**Desktop spring reverb and filter, played by hand**

**Who and why**
- For guitarists and synthesizer players who want a reverb they can also strike, stroke and damp with their fingers, followed by a sweepable filter.
- Closed reverb units don't allow this.

**What it must do**
- Give each setting its own control: input gain, reverb mix, filter type, cutoff, resonance, filter mix, output level, modulation speed, waveform, modulation depth on type and on cutoff, and modulation sent out.
- Take outside control of type, cutoff, speed, reverb mix and filter mix, from a synthesizer or a passive expression pedal.
- Let a seated player see every setting and reach the springs from the front.

**Targets**
- Open spring length to play: at least 140 mm.
- Reverb tail: 1.5 to 3.5 s.
- Clear space between neighbouring controls: at least 7 mm.
- Whole unit with its own leads, without the user's cables: within 310 wide × 210 deep × 180 mm high.
- Mass without adapter: at most 1.2 kg.
- A hand leaning with 100 N on any control or on the spring unit does no damage; nor does a 50 N sideways knock on the spring unit.
- A damaged spring unit can be changed without opening the case.

**Must fit**
- 6.35 mm plugs to IEC 60603-11 for instrument, amplifier and all control signals.
- Our isolated 24 V DC, 1 A wall adapter, with a 5.5 × 2.1 mm plug.

**Use**
- Indoors, on desks and small stages, several hours at a time. No fan noise.

**Volume and cost**
- 400 a year.
- Parts and labour: at most €150 a unit.

**Who makes it**
- We are a small electronics workshop that assembles and tests. Local firms do machining, casting, sheet work, woodwork, plastic and rubber moulding, printing and plating; distributors supply standard parts, and board houses supply circuits.

---

**What the brief asks of the structure**

Twelve settings need twelve knobs. The sockets follow from the signals: input, output, five control inputs and one modulation output make eight. Two loads size the metal and the mounts: 100 N from a leaning hand, on the worst knob or one end of the spring unit, and 50 N sideways on the top of that unit.

**Where the springs go, and what holds the knobs**

| Choice | Taken | Alternative | Why it loses |
|---|---|---|---|
| Spring unit | short, 216 × 40 mm | long type, about 425 mm | exceeds the 310 mm width |
| Its source | bought complete | built here | 400 a year must carry dies, fine winding and magnetising |
| Top | 30° slope for knobs, flat deck behind | one flat top | 155 mm deep instead of 142, and the dials face straight up instead of towards the player |
| Case | folded aluminium | 1 mm steel | 129,000 mm² × 1 mm × 7.85 g/cm³ = 1.01 kg; with 0.38 kg of other parts, 1.39 kg |
| | | moulded plastic | a mould at perhaps €20,000 adds €50 a unit in the first year |
| Knob wiring | potentiometers on one board | loose potentiometers | 36 hand-soldered wires |

The spring unit settles the width. Its 216 mm and two lead sockets beside it fit a 254 mm case. The slope is 94 mm long and the deck 60 mm deep.

**Two folded pieces and no welds**

The base is 2 mm sheet with both cheeks folded up. The shell is 1.5 mm sheet, folded five times into flange, lip, slope, deck, rear wall and flange. It sits between the cheeks with 0.75 mm a side. The cheeks stand 2 mm proud of it, which hides its cut ends. Four M3 screws come up through the base into nuts pressed into the flanges, so no screw shows on top. The feet are 5 mm high and the screw heads 2.4 mm, which leaves 2.6 mm to the table.

The worst knobs for a leaning hand are the outer two, near mid-slope and 14 mm from the shell's free edge. I treat the slope as a strip on its two folds, working half a span to one side and 14 mm to the other:

- Moment: 100 × 40.5 × 53.8 / 94.3 = 2,310 N·mm.
- Section: (61 − 7.8) × 1.5² / 6 = 20 mm³, so about 116 MPa.
- 5052-H32 yields at about 160 MPa. A 1 mm shell would see 260 MPa.
- Only the deck and rear wall hold the upper fold, so it can give and the true stress may be higher. The first unit must be loaded.

**Twelve knobs that never need setting for height**

The knobs stand on a 31.5 × 25 mm grid. Each depth knob is directly below the setting it moves, gain is at the left end and level at the right. Seven large black knobs are 23 mm across and five small white ones 18.5 mm. The closest pair leaves 8.5 mm.

Each knob seats on its shaft's end, 11 mm above the panel, which leaves 1 mm under the skirt. The D-shaped bore of a brass insert keys it to the shaft, and an M3 set screw on the flat stops it pulling off. The bore's flat leaves 2.45 mm of brass for the thread; a round bore would leave 1 mm.

**One board, hung from its own controls**

The 240 × 94 mm board lies under the slope, carried by the twelve potentiometers. Their nuts are its only fixings. The circuit's parts aren't in the model yet. Four plugs join it to the sockets. They have 3, 4, 5 and 16 ways, so a plug on the wrong header shows at once. At an estimated 2 W, over some 0.08 m² of case and 10 W/m²K, the case warms by 2 to 3 K. It needs no vents.

**An open spring unit on foam**

The unit has three springs with 165 mm of open coil, 16 mm above the deck. It sits on three adhesive foam pads, 48 × 30 × 3 mm, which soften knocks on the case before they reach the springs. Rivets would bridge the foam.

- A hand on one end can load a single pad: 100 / 1,437 = 0.07 MPa on average. On the unit's long edge, 20 mm off centre, it also pulls at the pad's far edge: 100 × 20 / 7,200 − 0.07 = 0.21 MPa. At the unit's corner it also stands 38 mm beyond the pad's centre lengthwise. If that pad works alone, this adds 100 × 38 / 11,520 = 0.33, making 0.54 MPa. How the pads share it must be worked out, and foam and adhesive chosen to suit.
- A 50 N knock across the unit, 24.2 mm above the deck, gives 1,210 N·mm. At one end, the nearest pad may take nearly all of it: 1,210 / (48 × 30² / 6) = 0.17 MPa of pull at its edge.

Two leads end in phono plugs on the deck. To change the unit, the user unplugs them and peels the pads. The sockets have insulating collars, so the drive coil stays clear of the case.

**How each piece is made**

| Piece | Material | Process | What it asks of the shape |
|---|---|---|---|
| Base, shell | aluminium 5052-H32 | laser cut, folded, powder coated | one thickness each, 2 mm inside radius, holes clear of folds and oversize for the coat |
| Black knob, 2,800 a year | phenolic | compression moulded round its insert | 5° taper, 3.6 mm wall round the brass |
| White knob, 2,000 | ABS | injection moulded round its insert | the wall is only 1.9 mm, so a tough plastic |
| Insert, 4,800 | brass C360 | turned, broached | thread cut after moulding, so the moulds need no slides |
| Board | FR4 | bought etched and drilled, machine-placed parts | all potentiometers in one plane |
| Pad | adhesive foam | die cut | even thickness, round corners |

Bought: spring unit, potentiometers, lamps, sockets, plugs, leads, fasteners and feet. The jacks have three poles, so the ring can feed an expression pedal.

**Order of assembly**

1. Solder the leads to the spring unit and pour glue over the joints.
2. Press the nuts and the bond stud into the shell. Fit and wire the power inlet and phono sockets while it is empty.
3. Put the board under the slope and tighten the twelve nuts. Fit the pre-wired jacks and push on the four plugs.
4. Fit the knobs, then base, screws and feet.
5. Stick on the pads and the spring unit, plug in its leads and test.

**Check against the brief**

| Target | Verdict |
|---|---|
| Separate controls; outside control | met in layout: 12 knobs, 5 control inputs; pedal range to be tested |
| Settings in view, springs in reach | settings met in layout: knobs on the slope, though panel labels and scales are still to be drawn; reach stays open until the pickup lead no longer crosses the springs |
| Open springs, 140 mm | met: 165 mm |
| Tail, 1.5 to 3.5 s | to be tested; ordered as 1.75 to 3 s |
| 7 mm between controls | met: 8.5 mm at the closest pair |
| 310 × 210 × 180 mm | met: about 280 × 186 × 158 mm over the looped leads |
| 1.2 kg | met: about 0.97 kg (sheet 0.59, board and controls 0.15, spring unit 0.07, the rest 0.16), with 0.23 kg left for the circuit's parts and any spring guard |
| 100 N on a control | to be tested: the panel's first estimate is 116 MPa against a yield of 160, and the potentiometer's thrust strength is unknown |
| 100 N and 50 N on the spring unit | open: the bare springs need a guard or the buyer's exemption; mounts to be tested: up to 0.54 MPa of pull at a pad's corner; foam, adhesive, deck and the unit's own strength are unproved |
| Spring unit changed from outside | met, with a spare that comes with its leads and fresh pads |
| 6.35 mm plugs, adapter | met: eight jacks, and an inlet for the 5.5 × 2.1 mm plug; the estimated 2 W draws 0.08 A of the adapter's 1 A |
| No fan noise | met: no fan |
| €150 | not costed: parts and labour must be priced before release; served by sheet without moulds, the bought spring unit and the single board |

**What stays open**

- The springs are bare, so they can be bent or overstretched. The brief wants no damage from a leaning hand, so they need a guard that still admits fingers, or the buyer must exempt them.
- The pickup lead loops over the springs, and the player may have to push it aside. It must be rerouted behind the unit.
- Two knob moulds in two materials are hard to justify if stock knobs fit; compare quotes before ordering moulds.
- Supply current, and any tick from the modulation oscillator in the output, must be measured on the first unit.

design.py (build123d, millimetres) builds the pieces and their assembly, and ends with product, the parts list, where each made piece names the folder of its shop programs. Its other words: bodies: what moves as one, the first standing still; joins: how the copies of a body hold; joints: a tree, each at 0 in the pose drawn; holds_by: the pair that keeps a setting, or hand, or load; springs: their two ends; cables: drawn only; order: each copy with the way it comes from, and how far; show: about six seconds of the product at work; in_place: wound, tied or threaded where it sits; yearly: how many are made in a year; spec: the ratings, loads, sizes and flows of such a product.

FILE: design.py
"""Spring reverb and filter: a sloped console with an open three-spring tank on its deck."""
from math import cos, radians, sin, tan

from build123d import *


# Case
WIDTH, DEPTH, HEIGHT, FRONT, SLOPE = 254, 146, 81, 33, 30
BASE_T, SHELL_T, BEND_R, CORNER_R = 2, 1.5, 2, 2
INSET, SHELL_W = 2, 248.5  # the shell lies back from the edges of the cheeks
FLANGE, FLANGE_W = 15, 246  # return flanges, narrower to clear the base's bends
FOOT_D, FOOT_H = 12, 5  # twice as high as the screws' heads
FEET = [(x, y) for x in (-110, 110) for y in (13, DEPTH - 13)]
SCREWS = [(x, y) for x in (-95, 95) for y in (11.5, DEPTH - 11.5)]
SCREW_HOLE, CLINCH_HOLE, STUD_HOLE = 4, 4.2, 3
FLOOR_Z, DECK_Z, REAR_Y = FOOT_H + BASE_T, FOOT_H + HEIGHT - INSET, DEPTH - INSET
LIP_Z = FOOT_H + FRONT - INSET * tan(radians(SLOPE))
SLOPE_L = (DECK_Z - LIP_Z) / sin(radians(SLOPE))
DECK_Y = INSET + SLOPE_L * cos(radians(SLOPE))
PANEL = Pos(0, INSET, LIP_Z) * Rot(SLOPE, 0, 0)  # outer face of the slope, y runs up it
REAR = Pos(0, REAR_Y, 0) * Rot(-90, 0, 0) * Rot(0, 0, 180)  # outer face of the rear wall, as seen from behind

# Controls, by column and row; the seven black knobs come first
COLUMN, ROW, MIDDLE_ROW, BLACK = 31.5, 25, 40.5, 7
GRID = {"gain": (0, 0), "mode": (1, 1), "cutoff": (2, 1), "resonance": (3, 0), "reverb mix": (6, 1),
        "filter mix": (6, -1), "level": (7, 0), "mode depth": (1, -1), "cutoff depth": (2, -1),
        "speed": (4, 1), "waveform": (4, -1), "send": (5, 0)}
POTS = {name: ((column - 3.5) * COLUMN, MIDDLE_ROW + row * ROW) for name, (column, row) in GRID.items()}
TRAVEL = 300  # a pot's travel, half of it to each side of straight up
SETTING = dict.fromkeys(POTS, 0) | {"send": 60}
LEDS = [(POTS["mode"][0] + k * 7.5, 86) for k in (-1, 0, 1)] + [(POTS["send"][0], 71.5)]
POT_HOLE, LED_HOLE, LED_PITCH = 7.8, 3.4, 2.54  # with room for the powder coat
POT_H, BUSH_D, BUSH_L, SHAFT_D, SHAFT_L, FLAT = 10, 7, 5, 5.95, 12.5, 1.5  # 9 mm pot, M7 x 0.75; the knob seats on its D shaft's end
POT_PINS, POT_LUGS = [(x, -7.5) for x in (-2.5, 0, 2.5)], [(-4.8, 0), (4.8, 0)]
WASHER_T = 0.4

# Knobs
BLACK_KNOB = {"skirt_d": 23, "grip_d": 19.5, "height": 14.5, "pointer_from": 0.5}
WHITE_KNOB = {"skirt_d": 18.5, "grip_d": 15.5, "height": 12.5, "pointer_from": 2}
KNOB_GAP, SKIRT_H, CONE_D, CONE_H, FLUTES, LOBE_R, LOBE_ARC, TAPER = 1, 2.5, 10, 5, 7, 2.1, 86, 5
POINTER_W, MARK_DEPTH, DOT_D = 1, 0.4, 1.2
RECESS_D, RECESS_H = 13, 2.5  # room for the pot's nut
INSERT_D, INSERT_BORE, INSERT_L, INSERT_Z = 8, 6, 7, 3  # leaves a wall of 2 in the white knob and 3.6 in the black
INSERT_FLAT = FLAT + 0.05  # the D bore keys the insert on its shaft
GRUB_D, GRUB_PITCH, GRUB_L, GRUB_Z, GRUB_HOLE = 3, 0.5, 4, 6.5, 3.2  # four threads in the brass behind the flat

# Board and sockets
BOARD_W, BOARD_FROM, BOARD_TO, BOARD_T = 240, 4, 98, 1.6
BOARD_Z = -SHELL_T - POT_H - BOARD_T
JACK_NAMES = ["IN", "CV_MODE", "CV_CUTOFF", "CV_SPEED", "LFO_OUT", "CV_REVERB", "CV_FILTER", "OUT"]
JACKS = {name: (k - 3.5) * 25 for k, name in enumerate(JACK_NAMES)}
PEDALS = [name for name in JACKS if name.startswith("CV")]  # the ring of these jacks feeds a passive expression pedal
JACK_Z, JACK_HOLE, JACK_BUSH, JACK_BUSH_L, JACK_L, LUG_L, LUG_PITCH = 35, 10, 9.5, 7, 25, 5, 8
INLET_X, INLET_HOLE, STUD_Z = 110, 8.4, 58
SOCKET_PITCH = 4.2  # between the lugs of the inlet and of a phono socket
HEADERS = {"Tank": (-104, 4), "Jack": (10, 2 * len(JACKS)), "Power": (80, 3), "Pedal": (60, len(PEDALS))}  # place and ways, unlike so that no plug goes astray
HEADER_Y, WAY_PITCH, HEADER_W, HEADER_H, HEADER_WALL, MATED_H = 82, 2.5, 5.75, 7, 0.85, 9.8  # JST XH, under the board
WAYS = [(x + (k - (ways - 1) / 2) * WAY_PITCH, HEADER_Y) for x, ways in HEADERS.values() for k in range(ways)]
PHONO_X, PHONO_Y, PHONO_HOLE = -117.5, (116, 133), 8.4  # the pickup's socket in front, the driver's behind
PHONO_SHELL, PHONO_PIN, COLLAR_H, BARREL_TOP, PHONO_TAIL = 8.3, 3.2, 3.5, 12, 9  # phono (RCA) standard
PLUG_D, PLUG_Z, PLUG_SHOULDER, PLUG_TOP, NECK_D, LEAD_D = 11.5, 10.5, 33, 44, 6, 3.2

# Tank: a bought unit, drawn from outside only
TANK_X, TANK_Y, CHANNEL_L, CHANNEL_W, CHANNEL_T, CHANNEL_R = 12.7, 119, 216, 40, 1, 1
RIM_L, RIM_H, RELIEF_W, RELIEF_DEPTH = 201, 3, 2, 3
CHANNEL_HOLES = {5: [(-64, 3.5), (64, 3.5)], 3.2: [(-10, -14), (10, -14)], 1.5: [(x, y) for x in (-106, 106) for y in (-17.5, 17.5)]}
PAD_L, PAD_W, PAD_T, PAD_X = 48, 30, 3, 70  # one under each core, clear of the earth lug, and one between
EARTH_X, EARTH_Y, TAG_T = 99, -10, 0.5  # the earth lug under the channel
AXIS_H, SPRING_PITCH, SPRING_D, COILED_L, LOOP_R = 12, 10, 3.9, 165, 1.7
SPRING_WIRE = 0.3
SPRING_L = COILED_L + 2 * LOOP_R + SPRING_WIRE  # over the end loops
SPRINGS = {"Front spring": -SPRING_PITCH, "Middle spring": 0, "Rear spring": SPRING_PITCH}
CHANNEL_Z = DECK_Z + PAD_T
AXIS_Z = CHANNEL_Z + CHANNEL_T + AXIS_H

# The tank's transducers: x runs outward from the core's inner face, along the middle spring
CORE_X, CORE_T, AIR_GAP = 87.5, 3, 2.8
CORE_FRONT, POLE_FRONT, LEG_REAR, YOKE_REAR, LIMB_W, BUTT_W, LEG_H, YOKE_H = -25, -11.5, 13.5, 21, 3, 2.6, 4.5, 8.2
EAR_W, EAR_H, EAR_PITCH = 5, 6.4, 10
PLATE_T, PLATE_R, PLATE_W, TOE_END = 1.5, 1.5, 26, 15
PLATE_X = CORE_T + PLATE_T
COLLAR_D, COLLAR_L, SLEEVE_D, SLEEVE_L, CAP_L, CAP_TIP = 5, 4, 3, 8.2, 1.7, 1
MAGNET_D, MAGNET_OUT, STEM_D, HOOK_D, HOOK_R = 1.6, 0.5, 0.4, 0.5, 0.75
EYE_X = SPRING_L / 2 - CORE_X - SPRING_WIRE - HOOK_D / 2 + HOOK_R  # the spring's loop bears in the hook's eye
BOBBIN_Y, BOBBIN_L, BOBBIN_W, BOBBIN_H = -14, 8, 11, 10
BOBBIN_TUBE, BOBBIN_WALL, PIN_FLANGE = 5, 0.9, 1.5
PIN_D, PIN_L, PIN_X, RAIL_L, RAIL_W, RAIL_H = 0.8, 3.3, 3.8, 7.8, 2.6, 1.3  # a coil's two terminals, on their rail
PINS = [(PIN_X, -2.5), (PIN_X, 2.5)]

UP, DOWN = (Align.CENTER, Align.CENTER, Align.MIN), (Align.CENTER, Align.CENTER, Align.MAX)
LOW = (Align.MIN, Align.MIN)


def cheek_outline():
    run = (HEIGHT - FRONT) / tan(radians(SLOPE))
    return [(0, 0), (DEPTH, 0), (DEPTH, HEIGHT), (run, HEIGHT), (0, FRONT)]


def shell_outline():
    return [(INSET + FLANGE, FLOOR_Z), (INSET, FLOOR_Z), (INSET, LIP_Z), (DECK_Y, DECK_Z),
            (REAR_Y, DECK_Z), (REAR_Y, FLOOR_Z), (REAR_Y - FLANGE, FLOOR_Z)]


def make_base():
    with BuildPart() as base:
        with BuildSketch(Plane.XZ):
            with BuildLine():
                FilletPolyline((-WIDTH / 2, HEIGHT), (-WIDTH / 2, 0), (WIDTH / 2, 0), (WIDTH / 2, HEIGHT), radius=BEND_R + BASE_T)
                offset(amount=BASE_T, side=Side.LEFT, kind=Kind.INTERSECTION)
            make_face()
        extrude(amount=-DEPTH)
        with BuildSketch(Plane.YZ) as cheek:
            Polygon(*cheek_outline(), align=None)
            fillet(cheek.vertices().sort_by(Axis.Y)[2:], CORNER_R)
        extrude(amount=WIDTH, both=True, mode=Mode.INTERSECT)
        with Locations(*SCREWS):
            Hole(SCREW_HOLE / 2)
    return base.part


def make_shell():
    with BuildPart() as shell:
        with BuildSketch(Plane.YZ):
            with BuildLine():
                FilletPolyline(*shell_outline(), radius=BEND_R + SHELL_T)
                offset(amount=SHELL_T, side=Side.RIGHT, kind=Kind.INTERSECTION)
            make_face()
        extrude(amount=SHELL_W / 2, both=True)
        with Locations(*[(s * (FLANGE_W / 2 + 5), DEPTH / 2, FLOOR_Z + BEND_R + SHELL_T) for s in (-1, 1)]):
            Box(10, DEPTH, 10, align=DOWN, mode=Mode.SUBTRACT)
        for face, d, places in ((PANEL, POT_HOLE, POTS.values()), (PANEL, LED_HOLE, LEDS),
                                (Pos(Z=DECK_Z), PHONO_HOLE, [(PHONO_X, y) for y in PHONO_Y]),
                                (REAR, JACK_HOLE, [(-x, JACK_Z) for x in JACKS.values()]),
                                (REAR, INLET_HOLE, [(-INLET_X, JACK_Z)]), (REAR, STUD_HOLE, [(0, STUD_Z)]),
                                (Pos(Z=FLOOR_Z + SHELL_T), CLINCH_HOLE, SCREWS)):
            with Locations(*[face * Pos(*place) for place in places]):
                Hole(d / 2, SHELL_T + 1)
    return shell.part


def make_board():
    with BuildPart() as board:
        with BuildSketch():
            with Locations((0, (BOARD_FROM + BOARD_TO) / 2)):
                RectangleRounded(BOARD_W, BOARD_TO - BOARD_FROM, CORNER_R)
            with Locations(*POTS.values()):
                with Locations(*POT_PINS):
                    Circle(0.5, mode=Mode.SUBTRACT)
                with Locations(*POT_LUGS):
                    SlotOverall(1.8, 1.1, rotation=90, mode=Mode.SUBTRACT)
            with Locations(*LEDS), GridLocations(LED_PITCH, 0, 2, 1):
                Circle(0.45, mode=Mode.SUBTRACT)
            with Locations(*WAYS):
                Circle(0.95 / 2, mode=Mode.SUBTRACT)
        extrude(amount=BOARD_T)
    return board.part


def fluted_knob(skirt_d, grip_d, height, pointer_from):
    """As moulded, its pointer along +y."""
    r = grip_d / 2
    top_r = r - height * tan(radians(TAPER))
    with BuildPart() as knob:
        with BuildSketch():
            with BuildLine():
                lobes = [CenterArc(Vector(r - LOBE_R, 0).rotate(Axis.Z, angle), LOBE_R, angle - LOBE_ARC / 2, LOBE_ARC)
                         for angle in (90 + k * 360 / FLUTES for k in range(FLUTES))]
                for lobe, following in zip(lobes, lobes[1:] + lobes[:1]):
                    TangentArc(lobe @ 1, following @ 0, tangent=lobe % 1)
            make_face()
        extrude(amount=height, dir=(0, 0, 1), taper=TAPER)
        with Locations(Pos(Z=height - 8 * r) * Rot(90, 0, 0)):  # a slight dome
            Sphere(8 * r, mode=Mode.INTERSECT)
        fillet(knob.faces().filter_by(GeomType.SPHERE).edges(), 0.5)
        with BuildSketch(Plane.XZ) as skirt:
            Polygon((0, 0), (skirt_d / 2, 0), (skirt_d / 2 - 0.15, SKIRT_H), (CONE_D / 2, CONE_H), (0, CONE_H), align=None)
            fillet(skirt.vertices().sort_by(Axis.X)[-2], 0.6)
        revolve(axis=Axis.Z)
        with BuildSketch(Plane.XY.offset(height - 2 * MARK_DEPTH)):
            with Locations((0, (pointer_from + top_r - 1) / 2)):
                SlotCenterToCenter(top_r - 1 - pointer_from, POINTER_W, rotation=90)
        extrude(amount=1, mode=Mode.SUBTRACT)
        with Locations((0, skirt_d / 2 - DOT_D + 0.2, SKIRT_H - MARK_DEPTH / 2)):
            Cylinder(DOT_D / 2, height, align=UP, mode=Mode.SUBTRACT)
        with BuildSketch(Plane.XZ):
            Polygon((0, 0), (RECESS_D / 2, 0), (RECESS_D / 2 - 0.3, RECESS_H), (INSERT_D / 2, INSERT_Z),
                    (INSERT_D / 2, INSERT_Z + INSERT_L), (0, INSERT_Z + INSERT_L), align=None)
        revolve(axis=Axis.Z, mode=Mode.SUBTRACT)
    return knob.part


def cross_drilled(blank, d, z):
    """The set screw's way, in the flute opposite the pointer."""
    with BuildPart() as drilled:
        add(blank)
        with Locations(Pos(Z=z) * Rot(90, 0, 0)):
            Cylinder(d / 2, RECESS_D, align=UP, mode=Mode.SUBTRACT)
    return drilled.part


def make_black_knob():
    return cross_drilled(fluted_knob(**BLACK_KNOB), GRUB_HOLE, GRUB_Z)


def make_white_knob():
    return cross_drilled(fluted_knob(**WHITE_KNOB), GRUB_HOLE, GRUB_Z)


def d_bore():
    """Takes a 6 mm D shaft, 4.5 over the flat."""
    with BuildSketch() as bore:
        Circle(INSERT_BORE / 2)
        split(bisect_by=Plane.XZ.offset(INSERT_FLAT), keep=Keep.BOTTOM)
    return bore.sketch


def insert_blank():
    with BuildPart() as blank:
        Cylinder(INSERT_D / 2, INSERT_L, align=UP)
        extrude(d_bore(), amount=INSERT_L, dir=(0, 0, 1), mode=Mode.SUBTRACT)
    return blank.part


def make_insert():
    return cross_drilled(insert_blank(), GRUB_D, GRUB_Z - INSERT_Z)


def make_pad():
    with BuildPart() as pad:
        with BuildSketch():
            RectangleRounded(PAD_L, PAD_W, CORNER_R)
        extrude(amount=PAD_T)
    return pad.part


# Bought parts
def tube(outside, bore, length):
    with BuildPart() as part:
        with BuildSketch():
            Circle(outside / 2)
            if bore:
                Circle(bore / 2, mode=Mode.SUBTRACT)
        extrude(amount=length)
    return part.part


def tank_channel():
    with BuildPart() as channel:
        with BuildSketch(Plane.YZ):
            with BuildLine():
                FilletPolyline((-CHANNEL_W / 2, RIM_H), (-CHANNEL_W / 2, 0), (CHANNEL_W / 2, 0), (CHANNEL_W / 2, RIM_H), radius=CHANNEL_R + CHANNEL_T)
                offset(amount=CHANNEL_T, side=Side.LEFT, kind=Kind.INTERSECTION)
            make_face()
        extrude(amount=RIM_L / 2, both=True)
        extrude(channel_floor(), amount=CHANNEL_T)
        for d, places in CHANNEL_HOLES.items():
            with Locations(*places):
                Hole(d / 2)
    return channel.part


def channel_floor():
    """The flat between the bends, with its end tabs and bend reliefs."""
    with BuildSketch() as floor:
        RectangleRounded(CHANNEL_L, CHANNEL_W, 0.8)
        with GridLocations(0, CHANNEL_W, 1, 2):
            Rectangle(RIM_L + 2 * RELIEF_W, 2 * (CHANNEL_R + CHANNEL_T), mode=Mode.SUBTRACT)
        with GridLocations(RIM_L + RELIEF_W, CHANNEL_W, 2, 2):
            SlotOverall(2 * RELIEF_DEPTH, RELIEF_W, rotation=90, mode=Mode.SUBTRACT)
    return floor.sketch


def tank_carrier():
    """A sheet angle with a post for each spring; magnet and hook reach inward through the core's gap."""
    foot = AXIS_H - PLATE_R - PLATE_T
    with BuildPart() as carrier:
        with BuildSketch(Plane.XZ):
            with BuildLine():
                FilletPolyline((CORE_T, -foot + 1), (CORE_T, -AXIS_H), (TOE_END, -AXIS_H), radius=PLATE_R + PLATE_T)
                offset(amount=PLATE_T, side=Side.LEFT, kind=Kind.INTERSECTION)
            make_face()
        extrude(amount=PLATE_W / 2, both=True)
        with BuildSketch(Plane.YZ.offset(CORE_T)):
            with Locations((-PLATE_W / 2, -foot)):
                Rectangle(PLATE_W, foot + LEG_H, align=LOW)
            with GridLocations(EAR_PITCH, 0, 2, 1):
                Rectangle(EAR_W, 2 * EAR_H)
        extrude(amount=PLATE_T)
        with Locations(*[Pos(PLATE_X, y) * ALONG_X for y in SPRINGS.values()]):
            Cylinder(COLLAR_D / 2, COLLAR_L, align=UP)
            Cylinder(MAGNET_D / 2, PLATE_X + MAGNET_OUT, align=DOWN)
            Cylinder(STEM_D / 2, PLATE_X - EYE_X - HOOK_R, align=DOWN)
            with Locations((0, 0, COLLAR_L + SLEEVE_L)):
                Cylinder(SLEEVE_D / 2, SLEEVE_L, align=DOWN)
                Cone(SLEEVE_D / 2, CAP_TIP / 2, CAP_L, align=UP)
        with Locations(*[(EYE_X, y) for y in SPRINGS.values()]):
            Torus(HOOK_R, HOOK_D / 2)
    return carrier.part


def tank_core():
    """The stack as one block: a leg through the coil, and a yoke back over it."""
    butt, bridge = CORE_FRONT + BUTT_W, YOKE_H - LIMB_W
    with BuildPart() as core:
        with BuildSketch(Plane.YZ):
            Polygon((CORE_FRONT, -LIMB_W / 2), (BOBBIN_Y, -LIMB_W / 2), (BOBBIN_Y, -LEG_H), (LEG_REAR, -LEG_H), (LEG_REAR, -AIR_GAP / 2),
                    (POLE_FRONT, -AIR_GAP / 2), (BOBBIN_Y, LIMB_W / 2), (butt, LIMB_W / 2), (butt, bridge), (POLE_FRONT, bridge),
                    (POLE_FRONT, AIR_GAP / 2), (YOKE_REAR, AIR_GAP / 2), (YOKE_REAR, YOKE_H), (CORE_FRONT, YOKE_H), align=None)
            with Locations((0, -LEG_H)), GridLocations(EAR_PITCH, 0, 2, 1):
                Rectangle(EAR_W, 2 * (EAR_H - LEG_H))
            with Locations((3, YOKE_H)), GridLocations(9, 0, 3, 1):
                Rectangle(3, 3, mode=Mode.SUBTRACT)
        extrude(amount=CORE_T)
    return core.part


def make_tank():
    """The unit's fixed metalwork, about the middle of its springs."""
    channel, carrier, core = tank_channel(), tank_carrier(), tank_core()
    with BuildPart() as tank:
        with Locations((0, 0, CHANNEL_Z - AXIS_Z)):
            add(channel)
            with Locations((EARTH_X, EARTH_Y)):
                Box(3, 10, TAG_T, align=DOWN)
        with Locations(*ENDS):
            add(carrier)
        with Locations(*CORES):
            add(core)
    return tank.part


def make_bobbin():
    with BuildPart() as bobbin:
        for z, t in ((0, BOBBIN_WALL), (BOBBIN_L - PIN_FLANGE, PIN_FLANGE)):
            with BuildSketch(Plane.XY.offset(z)):
                RectangleRounded(BOBBIN_W, BOBBIN_H, 2)
            extrude(amount=t)
        Box(BOBBIN_TUBE, BOBBIN_TUBE, BOBBIN_L, align=UP)
        Box(CORE_T, LIMB_W, BOBBIN_L, align=UP, mode=Mode.SUBTRACT)
        with Locations((PIN_X, 0, BOBBIN_L)):
            Box(RAIL_W, RAIL_L, RAIL_H, align=UP)
        with Locations(*[(x, y, BOBBIN_L) for x, y in PINS]):
            Cylinder(PIN_D / 2, PIN_L, align=UP)
    return bobbin.part


def make_winding():
    with BuildPart() as winding:
        with BuildSketch(Plane.XY.offset(BOBBIN_WALL)):
            RectangleRounded(BOBBIN_W, BOBBIN_H, 3)
            Rectangle(BOBBIN_TUBE, BOBBIN_TUBE, mode=Mode.SUBTRACT)
        extrude(amount=BOBBIN_L - BOBBIN_WALL - PIN_FLANGE)
    return winding.part


def make_spring():
    with BuildPart() as spring:
        add(tube(SPRING_D, SPRING_D - 2 * SPRING_WIRE, COILED_L))  # the coils
        with Locations(*[Pos(Z=z) * Rot(90, 0, 0) for z in (0, COILED_L)]):
            Torus(LOOP_R, SPRING_WIRE / 2)
    return spring.part


def make_glue_bead():
    """Poured over the terminals and the lead's end, on the bobbin's front flange."""
    with BuildPart() as bead:
        with BuildSketch(Plane.XZ):
            Ellipse(6.8, 5)
            Rectangle(7, 5, align=LOW, mode=Mode.INTERSECT)
        revolve(axis=Axis.Z)
        with Locations(Pos(3, 0, 2.3) * Rot(0, 90, 0)):
            Cylinder(2.2, 8, align=UP)
        with Locations((0, (YOKE_H - LIMB_W / 2) / 2)):
            Box(CORE_T, YOKE_H + LIMB_W / 2, BOBBIN_Y - BOBBIN_L - CORE_FRONT, align=UP, mode=Mode.SUBTRACT)
        with Locations((PIN_X, 0)):
            Box(RAIL_W, RAIL_L, RAIL_H, align=UP, mode=Mode.SUBTRACT)
        with Locations(*PINS):
            Cylinder(PIN_D / 2, PIN_L, align=UP, mode=Mode.SUBTRACT)
    return bead.part


def make_pot():
    with BuildPart() as pot:
        Box(9.5, 11, POT_H, align=DOWN)
        Cylinder(BUSH_D / 2, BUSH_L, align=UP)
        with Locations((0, 0, BUSH_L)):
            Hole(3, BUSH_L + 4)
        with Locations((0, -6.5, 1 - POT_H)):
            Box(7, 3, 2)
        with Locations((0, 0, 1 - POT_H)):
            with Locations(*POT_PINS):
                Cylinder(0.45, 4, align=DOWN)
            with Locations(*POT_LUGS):
                Box(0.6, 1.2, 4, align=DOWN)
    return pot.part


def make_pot_shaft():
    with BuildPart() as shaft:
        with Locations((0, 0, SHAFT_L)):
            Cylinder(SHAFT_D / 2, SHAFT_L + 4, align=DOWN)
            with Locations((0, -FLAT - 2)):
                Box(SHAFT_D, 4, SHAFT_L - BUSH_L - 0.2, align=DOWN, mode=Mode.SUBTRACT)
    return shaft.part


def make_nut(d, flats, t):
    with BuildPart() as nut:
        with BuildSketch():
            RegularPolygon(flats / 2, 6, major_radius=False)
            Circle(d / 2, mode=Mode.SUBTRACT)
        extrude(amount=t)
    return nut.part


def make_led():
    with BuildPart() as led:
        Cylinder(1.5, 4.2, align=UP)
        fillet(led.edges().sort_by(Axis.Z)[-1], 1.45)
        Cylinder(1.9, 1, align=DOWN)
        with GridLocations(LED_PITCH, 0, 2, 1):
            Cylinder(0.3, POT_H + BOARD_T + 1, align=DOWN)
    return led.part

def make_jack():
    """Takes a 6.35 mm plug (IEC 60603-11), 31 long, of two or three poles; the ring's lug lies between those of tip and sleeve."""
    with BuildPart() as jack:
        Box(16, 16, JACK_L, align=DOWN)
        Cylinder(JACK_BUSH / 2, JACK_BUSH_L, align=UP)
        with Locations((0, 0, JACK_BUSH_L)):
            Hole(3.2, 31.5)
        with Locations((0, 0, -JACK_L)), GridLocations(LUG_PITCH / 2, 0, 3, 1):
            Box(0.5, 3, LUG_L, align=DOWN)
    return jack.part


def make_inlet():
    """Takes a 5.5 x 2.1 barrel plug; its plastic body keeps both poles off the case."""
    with BuildPart() as inlet:
        Cylinder(5, 2, align=UP)
        Cylinder(4, 9, align=DOWN)
        with Locations((0, 0, 2)):
            Hole(2.8, 10)
        with Locations((0, 0, -8)):
            Cylinder(1, 8, align=UP)
        with Locations((0, 0, -9)), GridLocations(SOCKET_PITCH, 0, 2, 1):
            Box(0.5, 2.5, 4, align=DOWN)
    return inlet.part


def make_header(ways):
    with BuildPart() as header:
        Box((ways + 1) * WAY_PITCH, HEADER_W, HEADER_H, align=UP)
        add(make_harness_plug(ways), mode=Mode.SUBTRACT)
        with Locations((0, 0, HEADER_H - 1)), GridLocations(WAY_PITCH, 0, ways, 1):
            Box(0.64, 0.64, 9.4, align=DOWN)
    return header.part


def make_harness_plug(ways):
    with BuildPart() as plug:
        with Locations((0, 0, MATED_H)):
            Box((ways + 1) * WAY_PITCH - 2 * HEADER_WALL, HEADER_W - 2 * HEADER_WALL, 7.75, align=DOWN)
        with GridLocations(WAY_PITCH, 0, ways, 1):
            Box(0.6, 0.6, HEADER_H - 1, align=UP, mode=Mode.SUBTRACT)  # contacts, which the pins spread
    return plug.part


def make_phono_socket():
    with BuildPart() as socket:
        with Locations((0, 0, COLLAR_H)):
            Cylinder(PHONO_SHELL / 2, BARREL_TOP - COLLAR_H, align=UP)
            Cylinder(3, COLLAR_H + PHONO_TAIL, align=DOWN)
        with Locations((0, 0, BARREL_TOP)):
            Hole(PHONO_PIN / 2, 12)
        with Locations((0, 0, -PHONO_TAIL)), GridLocations(SOCKET_PITCH, 0, 2, 1):
            Box(0.5, 2, 4, align=DOWN)
    return socket.part


def make_socket_collar():
    with BuildPart() as collar:
        Cylinder(5, COLLAR_H, align=UP)
        fillet(collar.edges().sort_by(Axis.Z)[-1], 0.6)
        Cylinder(4, SHELL_T - 0.2, align=DOWN)
        Hole(3)
    return collar.part


def make_plug_contact():
    with BuildPart() as contact:
        with Locations((0, 0, BARREL_TOP)):
            Cylinder(PHONO_SHELL / 2 + 0.5, 2, align=UP)
            Cylinder(PHONO_SHELL / 2 + 0.5, 7.5, align=DOWN)
            Cylinder(PHONO_SHELL / 2, 7.5, align=DOWN, mode=Mode.SUBTRACT)
            Cylinder(PHONO_PIN / 2, 10, align=DOWN)
    return contact.part


def make_plug_cover():
    with BuildPart() as cover:
        with BuildSketch(Plane.XZ) as profile:
            inside, r = PHONO_SHELL / 2 + 0.5, PLUG_D / 2
            Polygon((inside, PLUG_Z), (r - 0.5, PLUG_Z), (r - 0.5, PLUG_Z + 2), (r, PLUG_Z + 3), (r, PLUG_SHOULDER), (NECK_D / 2 + 0.2, PLUG_SHOULDER + 1),
                    (NECK_D / 2, PLUG_TOP), (LEAD_D / 2, PLUG_TOP), (LEAD_D / 2, BARREL_TOP + 2), (inside, BARREL_TOP + 2), align=None)
            fillet(profile.vertices().group_by(Axis.X)[-1].sort_by(Axis.Y)[-1], 1.8)
        revolve(axis=Axis.Z)
        with Locations(*[(0, 0, PLUG_TOP - 1.8 * k) for k in range(1, 6)]), GridLocations(0, NECK_D, 1, 2):
            Box(NECK_D, 1.4, 0.7, mode=Mode.SUBTRACT)  # slots of the strain relief
        with Locations((0, 0, PLUG_Z + 2.5)), PolarLocations(r + 0.8, 10):
            Box(2, 4, PLUG_SHOULDER - PLUG_Z, align=UP, mode=Mode.SUBTRACT)  # grip flats
    return cover.part


def make_screw():
    with BuildPart() as screw:
        Cylinder(2.8, 2.4, align=UP)
        fillet(screw.edges().sort_by(Axis.Z)[-1], 1.2)
        Cylinder(1.5, 6, align=DOWN)
        with Locations((0, 0, 2.4)), PolarLocations(0, 2, angular_range=180):
            Box(3, 0.7, 1.4, align=DOWN, mode=Mode.SUBTRACT)
    return screw.part


def make_grub():
    with BuildPart() as grub:
        Cylinder(GRUB_D / 2, GRUB_L, align=DOWN)
        chamfer(grub.edges().sort_by(Axis.Z)[0], 0.35)
        with BuildSketch():
            RegularPolygon(GRUB_D / 4, 6, major_radius=False)
        extrude(amount=-1.5, mode=Mode.SUBTRACT)
    return grub.part


def make_clinch_nut():
    with BuildPart() as nut:
        Cylinder(3.15, 1.5, align=UP)
        Cylinder(CLINCH_HOLE / 2, 0.9, align=DOWN)
        Hole(1.5)
    return nut.part


def make_tag(d):
    with BuildPart() as tag:
        with BuildSketch():
            Circle(d / 2 + 2)
            with Locations((0, 5)):
                SlotOverall(10, 3, rotation=90)
            Circle(d / 2 + 0.1, mode=Mode.SUBTRACT)
        extrude(amount=TAG_T)
    return tag.part


def make_foot():
    with BuildPart() as foot:
        Cone(FOOT_D / 2 - 1, FOOT_D / 2, FOOT_H, align=DOWN)
    return foot.part


# Places
ALONG_X, OVER = Rot(0, 90, 0), Rot(180, 0, 0)
TANK = Pos(TANK_X, TANK_Y, AXIS_Z)
ENDS = [Rot(0, 0, turn) * Pos(X=CORE_X) for turn in (180, 0)]  # driver and pickup, within the tank
CORES = [Rot(0, turn, 0) * Pos(X=CORE_X) for turn in (180, 0)]  # the driver's yoke lies below its coil
COILS = [TANK * core * Pos(CORE_T / 2, BOBBIN_Y) * Rot(90, 0, 0) for core in CORES]
STRETCHED = [TANK * Pos(-COILED_L / 2, y) * ALONG_X for y in SPRINGS.values()]
SPINDLES = [PANEL * Pos(*place) for place in POTS.values()]
TURNED = [at * Rot(0, 0, TRAVEL / 2 - SETTING[name]) for name, at in zip(POTS, SPINDLES)]
KNOBS = [at * Pos(Z=KNOB_GAP) for at in TURNED]
LAMPS = [PANEL * Pos(x, y, -SHELL_T) for x, y in LEDS]
PORTS = [REAR * Pos(-x, JACK_Z) for x in JACKS.values()]
INLET, BOND = REAR * Pos(-INLET_X, JACK_Z), REAR * Pos(0, STUD_Z) * OVER
PHONOS = [Pos(PHONO_X, y, DECK_Z) for y in PHONO_Y]
LOOM = {name: PANEL * Pos(x, HEADER_Y, BOARD_Z) * OVER for name, (x, ways) in HEADERS.items()}

if __name__ == "__main__":
    black, white, insert, grub, pot, shaft = make_black_knob(), make_white_knob(), make_insert(), make_grub(), make_pot(), make_pot_shaft()
    pot_nut, pot_washer, led, jack, jack_nut = make_nut(BUSH_D, 10, 2), tube(11, 7.2, WASHER_T), make_led(), make_jack(), make_nut(JACK_BUSH, 13, 2.4)
    socket, collar, contact, cover = make_phono_socket(), make_socket_collar(), make_plug_contact(), make_plug_cover()
    socket_washer, socket_nut = tube(12, 6.4, 1.6), make_nut(6, 10, 3)
    screw, clinch, foot, pad = make_screw(), make_clinch_nut(), make_foot(), make_pad()
    bobbin, winding, bead, spring = make_bobbin(), make_winding(), make_glue_bead(), make_spring()
    headers, plugs = [{name: make(ways) for name, (x, ways) in HEADERS.items()} for make in (make_header, make_harness_plug)]
    assembly = Compound(children=[
        Pos(Z=FOOT_H) * make_base(),  # Base-1
        Location() * make_shell(),  # Shell-1
        *[Pos(x, y, FOOT_H) * foot for x, y in FEET],  # Foot
        *[Pos(x, y, FOOT_H) * OVER * screw for x, y in SCREWS],  # Case screw
        *[Pos(x, y, FLOOR_Z + SHELL_T) * clinch for x, y in SCREWS],  # Clinch nut
        PANEL * Pos(Z=BOARD_Z) * make_board(),  # Board-1
        LOOM["Tank"] * headers["Tank"],  # Tank header-1
        LOOM["Tank"] * plugs["Tank"],  # Tank harness plug-1
        LOOM["Jack"] * headers["Jack"],  # Jack header-1
        LOOM["Jack"] * plugs["Jack"],  # Jack harness plug-1
        LOOM["Power"] * headers["Power"],  # Power header-1
        LOOM["Power"] * plugs["Power"],  # Power harness plug-1
        LOOM["Pedal"] * headers["Pedal"],  # Pedal header-1
        LOOM["Pedal"] * plugs["Pedal"],  # Pedal harness plug-1
        *[at * Pos(Z=-SHELL_T) * pot for at in SPINDLES],  # Pot
        *[at * Pos(Z=-SHELL_T) * shaft for at in TURNED],  # Pot shaft
        *[at * pot_washer for at in SPINDLES],  # Pot washer
        *[at * Pos(Z=WASHER_T) * pot_nut for at in SPINDLES],  # Pot nut
        *[at * black for at in KNOBS[:BLACK]],  # Black knob
        *[at * white for at in KNOBS[BLACK:]],  # White knob
        *[at * Pos(Z=INSERT_Z) * insert for at in KNOBS],  # Knob insert
        *[at * Pos(0, -FLAT - GRUB_L, GRUB_Z) * Rot(90, 0, 0) * grub for at in KNOBS],  # Set screw
        *[at * led for at in LAMPS[::3]],  # Orange LED
        LAMPS[1] * led,  # Yellow LED-1
        LAMPS[2] * led,  # Green LED-1
        *[at * Pos(Z=-SHELL_T) * jack for at in PORTS],  # Jack
        *[at * jack_nut for at in PORTS],  # Jack nut
        INLET * make_inlet(),  # Power inlet-1
        INLET * Pos(Z=-SHELL_T) * OVER * make_nut(8, 13, 4),  # Inlet nut-1
        BOND * tube(STUD_HOLE, 0, 8),  # Bond stud-1
        BOND * Pos(Z=SHELL_T) * make_tag(STUD_HOLE),  # Bond tag-1
        BOND * Pos(Z=SHELL_T + TAG_T) * make_nut(3, 5.5, 4),  # Bond nut-1
        *[at * socket for at in PHONOS],  # Phono socket
        PHONOS[0] * collar,  # Red collar-1
        PHONOS[1] * collar,  # White collar-1
        *[at * Pos(Z=-SHELL_T) * OVER * socket_washer for at in PHONOS],  # Socket washer
        *[at * Pos(Z=-SHELL_T - 1.6) * OVER * socket_nut for at in PHONOS],  # Socket nut
        *[at * contact for at in PHONOS],  # Plug contact
        PHONOS[0] * cover,  # Red plug-1
        PHONOS[1] * cover,  # White plug-1
        *[Pos(TANK_X + x, TANK_Y, DECK_Z) * pad for x in (-PAD_X, 0, PAD_X)],  # Pad
        TANK * make_tank(),  # Reverb tank-1
        COILS[0] * bobbin,  # Drive bobbin-1
        COILS[1] * bobbin,  # Pickup bobbin-1
        COILS[0] * winding,  # Drive coil-1
        COILS[1] * winding,  # Pickup coil-1
        STRETCHED[0] * spring,  # Front spring-1
        STRETCHED[1] * spring,  # Middle spring-1
        STRETCHED[2] * spring,  # Rear spring-1
        *[at * Pos(Z=BOBBIN_L) * bead for at in COILS],  # Glue bead
    ])


def copies(piece, first, last=None):
    return [f"{piece}-{k}" for k in range(first, (last or first) + 1)]


def point(at, x=0, y=0, z=0):
    return [round(v, 3) for v in (at * Pos(x, y, z)).position]


def way(at, x=0, y=0, z=0):
    return [round(v, 6) for v in (at * Pos(x, y, z)).position - at.position]


def put(names, side=(0, 0, 1), travel=30):
    return {"put": [names] if isinstance(names, str) else names, "from": side, "travel": travel}


def made(folder, material, finish):
    return {"folder": folder, "material": material, "finish": finish}


def bought(name, finish, material, **more):
    return {"bought": name, "finish": finish, "material": material, **more}


def thread(male, d, pitch, start, end):
    return [{"male": male, "d": d, "pitch": pitch, "from": [0, 0, start], "to": [0, 0, end]}]


def cable(d, finish, *through):
    return {"d": d, "finish": finish, "through": [["frame", *stop] for stop in through]}


def harness():
    """Tip and sleeve of each socket, then the bond and the pedals' rings, each from its lug to its way of a plug; a lug points along -z of its place."""
    sockets = [*[(at * Pos(Z=-PHONO_TAIL - 4), -SOCKET_PITCH) for at in PHONOS],
               *[(at * Pos(Z=-SHELL_T - JACK_L - LUG_L), LUG_PITCH) for at in PORTS], (INLET * Pos(Z=-13), SOCKET_PITCH)]
    lugs = [(at * Pos(X=side * pitch / 2), finish) for at, pitch in sockets for side, finish in ((1, "red plastic"), (-1, "black plastic"))]
    lugs.append((BOND * Pos(0, 8, SHELL_T + TAG_T) * OVER, "green plastic"))
    lugs += [(at * Pos(Z=-SHELL_T - JACK_L - LUG_L), "white plastic") for name, at in zip(JACKS, PORTS) if name in PEDALS]
    return [cable(1.3, finish, (point(lug), way(lug, z=-1)), (point(PANEL, x, y, BOARD_Z - MATED_H), NORMAL)) for (lug, finish), (x, y) in zip(lugs, WAYS)]


def earth_wire():
    """From the pickup's screen, at the coil's lower pin, through the channel's relief to the tank's earth lug."""
    relief = Pos(TANK_X + (RIM_L + RELIEF_W) / 2, TANK_Y - CHANNEL_W / 2 + RELIEF_W, CHANNEL_Z)
    return cable(0.8, "black plastic", (point(COILS[1], *PINS[0], BOBBIN_L + PIN_L - 1), (1, 0, 0)), (point(relief, -2, -5, 8), (0.3, 0.4, -1)),
                 (point(relief, z=0.5), BELOW), ([TANK_X + EARTH_X, TANK_Y + EARTH_Y - 3, CHANNEL_Z - TAG_T], BACK))


def tank_lead(plug, coil, course):
    """A screened lead from its plug to the glue bead, where its core and its screen go to the coil's two pins."""
    path = [point(plug, z=PLUG_TOP), *[(x, y, DECK_Z + h) for x, y, h in course], point(coil, 8, 0, BOBBIN_L + 2)]
    ways = [(0, 0, 1), *[tuple((Vector(b) - Vector(a)).normalized()) for a, b in zip(path, path[2:])], way(coil, x=-1)]
    return [cable(LEAD_D, "black rubber", (point(plug, z=BARREL_TOP + 2), ways[0]), *zip(path, ways)),
            *[cable(0.8, "copper", (path[-1], ways[-1]), (point(coil, x, y, BOBBIN_L + 2), way(coil, y=y / abs(y)))) for x, y in PINS]]


NORMAL, UNDER, BACK, INSIDE, BELOW = way(PANEL, z=1), way(PANEL, z=-1), (0, 1, 0), (0, -1, 0), (0, 0, -1)
KNOB_NAMES = copies("Black knob", 1, BLACK) + copies("White knob", 1, len(POTS) - BLACK)
LED_NAMES = ["Orange LED-1", "Yellow LED-1", "Green LED-1", "Orange LED-2"]
HEADER_NAMES, PLUG_NAMES = [f"{name} header-1" for name in HEADERS], [f"{name} harness plug-1" for name in HEADERS]
REVERB = (f"Accutronics open three-spring reverb tank, {CHANNEL_L} x {CHANNEL_W}, 800 ohm in (insulated), 2575 ohm out, "
          "decay 1.75 to 3 s, centred for open side up")
TANK_PARTS = {"Reverb tank": bought(REVERB, "aluminium", "aluminium", grams=55),
              "Drive bobbin": bought(REVERB, "#e8681c plastic", "PA6", grams=0.4),
              "Pickup bobbin": bought(REVERB, "#d8301e plastic", "PA6", grams=0.4),
              **dict.fromkeys(("Drive coil", "Pickup coil"), bought(REVERB, "#e8c050 plastic", "copper", grams=1.5)),
              **dict.fromkeys(SPRINGS, bought(REVERB, "stainless steel", "steel", grams=2))}
POT = "potentiometer 9 mm 100k, M7 bush, 6 mm D shaft 12.5 long, 300 degrees"
PICKUP_COURSE = [(-112, 116, 55), (-98, 117, 67), (-79, 120, 72), (-56, 124, 67), (-26, 130, 53), (10, 136, 39), (51, 142, 28),
                 (85, 146, 22), (106, 146, 20), (117, 131, 22), (123, 112, 19), (119, 100, 17)]
DRIVE_COURSE = [(-108, 134, 50), (-91, 140, 61), (-74, 150, 65), (-60, 166, 61), (-65, 182, 48), (-78, 184, 35), (-98, 178, 26),
                (-119, 168, 19), (-138, 152, 14), (-150, 132, 11), (-148, 113, 11), (-134, 102, 12), (-112, 98, 14)]  # heights are over the deck

product = {
    "name": "Spring reverb and filter with an open tank",
    "yearly": 400,
    "pieces": {
        "Base": made("base", "aluminium 5052-H32", "#0f7896 paint"),
        "Shell": made("shell", "aluminium 5052-H32", "#c6c0aa paint"),
        "Board": made("board", "FR4", "green plastic"),
        "Black knob": made("black_knob", "bakelite", "black plastic"),
        "White knob": made("white_knob", "ABS", "white plastic"),
        "Knob insert": made("insert", "brass C360", "brass") | {"threads": [{"male": False, "d": GRUB_D, "pitch": GRUB_PITCH, "from": [0, -INSERT_D / 2, GRUB_Z - INSERT_Z], "to": [0, -INSERT_FLAT, GRUB_Z - INSERT_Z]}]},
        "Pad": made("pad", "foam", "black rubber"),
        **TANK_PARTS,  # one unit, which comes assembled and tested
        "Glue bead": bought("clear hot-melt resin", "clear", "resin", grams=0.6),
        **{f"{name} header": bought(f"JST XH header, {ways} ways", "white plastic", "PA6") for name, (x, ways) in HEADERS.items()},
        **{f"{name} harness plug": bought(f"JST XH housing with crimp contacts, {ways} ways", "white plastic", "PA6") for name, (x, ways) in HEADERS.items()},
        "Pot": bought(POT, "zinc steel", "zinc", grams=6, threads=thread(True, BUSH_D, 0.75, 0, BUSH_L)),
        "Pot shaft": bought(POT, "aluminium", "aluminium", grams=1),
        "Pot washer": bought("pot washer 7.2 x 11 x 0.4", "zinc steel", "steel"),
        "Pot nut": bought("pot nut M7 x 0.75", "zinc steel", "steel", threads=thread(False, BUSH_D, 0.75, 0, 2)),
        "Set screw": {"bought": f"ISO4026 M{GRUB_D}x{GRUB_L}"},  # with a locking patch on its thread
        **{f"{colour} LED": bought(f"LED lamp 3 mm {colour.lower()}, long legs", f"{tint} plastic", "resin", grams=0.2)
           for colour, tint in (("Orange", "#e08a14"), ("Yellow", "#c8b020"), ("Green", "#6cbc84"))},
        "Jack": bought("jack socket 6.35 mm stereo, insulated", "black plastic", "PA6", grams=7, threads=thread(True, JACK_BUSH, 0.8, 0, JACK_BUSH_L)),  # 3/8-32
        "Jack nut": bought("jack nut 3/8-32", "nickel", "brass", threads=thread(False, JACK_BUSH, 0.8, 0, 2.4)),
        "Power inlet": {"bought": "JACK 5.5x2.1", "finish": "black plastic"},
        "Inlet nut": {"bought": "ISO4035 M8x1"},
        "Bond stud": {"bought": "STUD M3x8"},
        "Bond tag": bought("solder tag M3", "tin", "brass"),
        "Bond nut": {"bought": "ISO10511 M3"},
        "Phono socket": bought("phono socket, panel mount", "nickel", "brass", grams=4, threads=thread(True, 6, 0.75, 0, -PHONO_TAIL)),
        "Red collar": bought("insulating shoulder washer M6, red", "#c81410 plastic", "PA6"),
        "White collar": bought("insulating shoulder washer M6, white", "white plastic", "PA6"),
        "Socket washer": {"bought": "NYLON M6"},
        "Socket nut": {"bought": "ISO4035 M6x0.75"},
        "Plug contact": bought("phono plug", "nickel", "brass", grams=2),
        "Red plug": bought("phono plug", "#d81410 plastic", "PVC", grams=2),
        "White plug": bought("phono plug", "white plastic", "PVC", grams=2),
        "Case screw": {"bought": "ISO7045 M3x6"},
        "Clinch nut": {"bought": "CLINCH M3"},
        "Foot": {"bought": f"FOOT {FOOT_D}x{FOOT_H}"},
    },
    "bodies": {"frame": ["Base-1"],
               **{name: [KNOB_NAMES[k], *[f"{piece}-{k + 1}" for piece in ("Knob insert", "Set screw", "Pot shaft")]] for k, name in enumerate(POTS)}},
    "joins": [
        *[[name, "Base-1", "glue"] for name in copies("Foot", 1, 4)],
        *[[name, "Shell-1", "press"] for name in copies("Clinch nut", 1, 4) + ["Bond stud-1"]],
        *[[name, "Board-1", "solder"] for name in copies("Pot", 1, len(POTS)) + LED_NAMES + HEADER_NAMES],
        *[[plug, header, "press"] for plug, header in zip(PLUG_NAMES, HEADER_NAMES)],  # sprung contacts, which pull off by hand
        *[[name, f"Knob insert-{k + 1}", "overmould"] for k, name in enumerate(KNOB_NAMES)],
        *[[f"Pad-{k}", name, "glue"] for k in (1, 2, 3) for name in ("Shell-1", "Reverb tank-1")],
        *[[f"Plug contact-{k}", f"Phono socket-{k}", "press"] for k in (1, 2)],  # sprung contacts, which pull off by hand
        *[[f"Glue bead-{k}", held, "glue"] for k, name in enumerate(("Drive", "Pickup"), 1) for held in (f"{name} bobbin-1", "Reverb tank-1")],
    ],
    "joints": [{"name": name, "type": "hinge", "on": "frame", "moves": name, "at": point(SPINDLES[k]), "axis": UNDER,
                "range": [-SETTING[name], TRAVEL - SETTING[name]], "holds_by": [f"Pot-{k + 1}", f"Pot shaft-{k + 1}"]} for k, name in enumerate(POTS)],
    # each spring comes stretched, its end loops in two hooks
    "springs": [{"copy": f"{name}-1", "from": ["frame", point(TANK, -SPRING_L / 2, y)], "to": ["frame", point(TANK, SPRING_L / 2, y)]}
                for name, y in SPRINGS.items()],
    "cables": [
        *tank_lead(PHONOS[0], COILS[1], PICKUP_COURSE), *tank_lead(PHONOS[1], COILS[0], DRIVE_COURSE), earth_wire(),
        *harness(),  # twisted pairs, and the pickup's pair one screened lead
    ],
    "order": [
        {"group": "tank", "steps": [put([f"{name}-1" for name in TANK_PARTS]),
                                    {"put": copies("Glue bead", 1, 2), "in_place": "poured"}]},  # over the soldered leads
        {"group": "board", "steps": [put("Board-1"), put(HEADER_NAMES, UNDER), *[put([f"Pot-{k}", f"Pot shaft-{k}"], NORMAL) for k in range(1, len(POTS) + 1)],
                                     put(LED_NAMES, NORMAL)]},
        # the LEDs are soldered once they sit in the panel's holes; each knob is moulded round its insert, then both are cross-drilled as one
        *[{"group": f"knob {k + 1}", "steps": [put(f"Knob insert-{k + 1}"), put(name, NORMAL), put(f"Set screw-{k + 1}", way(KNOBS[k], y=-1))]}
          for k, name in enumerate(KNOB_NAMES)],
        put("Shell-1"), put(copies("Clinch nut", 1, 4), travel=5), put("Bond stud-1", BACK), put("Bond tag-1", INSIDE), put("Bond nut-1", INSIDE),
        put("Power inlet-1", BACK), put("Inlet nut-1", INSIDE),
        put(["Red collar-1", "White collar-1"]), put(copies("Phono socket", 1, 2)), put(copies("Socket washer", 1, 2), BELOW), put(copies("Socket nut", 1, 2), BELOW),
        {"put": ["@board"], "path": [way(PANEL, z=-14), [0, 14, 0], [0, 0, -80]]},  # inlet, phono sockets and bond are wired while the shell is still empty
        put(copies("Pot washer", 1, len(POTS)), NORMAL), put(copies("Pot nut", 1, len(POTS)), NORMAL),
        put(copies("Jack", 1, len(JACKS)), INSIDE), put(copies("Jack nut", 1, len(JACKS)), BACK),  # soldered to their harness on the bench
        put(PLUG_NAMES, UNDER, 10),
        *[put(f"@knob {k + 1}", NORMAL) for k in range(len(POTS))],
        put("Base-1", BELOW, 90), put(copies("Case screw", 1, 4), BELOW), put(copies("Foot", 1, 4), BELOW),
        put(copies("Pad", 1, 3)), put("@tank"), put(["Plug contact-1", "Red plug-1"]), put(["Plug contact-2", "White plug-1"]),
    ],
    "show": [{"light": True, "seconds": 0.5}, {"move": {"gain": 160, "level": 200}, "seconds": 1}, {"move": {"reverb mix": 240, "filter mix": 300}, "seconds": 1},
             {"move": {"mode": 150, "cutoff": 260, "resonance": 200}, "seconds": 1.3},
             {"move": {"speed": 180, "waveform": 150, "mode depth": 120, "cutoff depth": 220, "send": 140}, "seconds": 1.3},
             {"move": {"mode": 300, "cutoff": 90}, "seconds": 1}],

    "spec": {"size": [WIDTH, DEPTH, None], "volts": 24, "watts": 2,  # from an isolated 24 V 1 A wall adapter
             "loads": [{"on": "Reverb tank-1", "newtons": 50, "way": [-1, 0, 0], "at": point(TANK, CORE_X + CORE_T, 0, YOKE_H)},  # a knock on the open tank
                       {"on": "Reverb tank-1", "newtons": 100, "way": BELOW}, {"on": "White knob-3", "newtons": 100, "way": UNDER}]},  # a hand leans on it
}
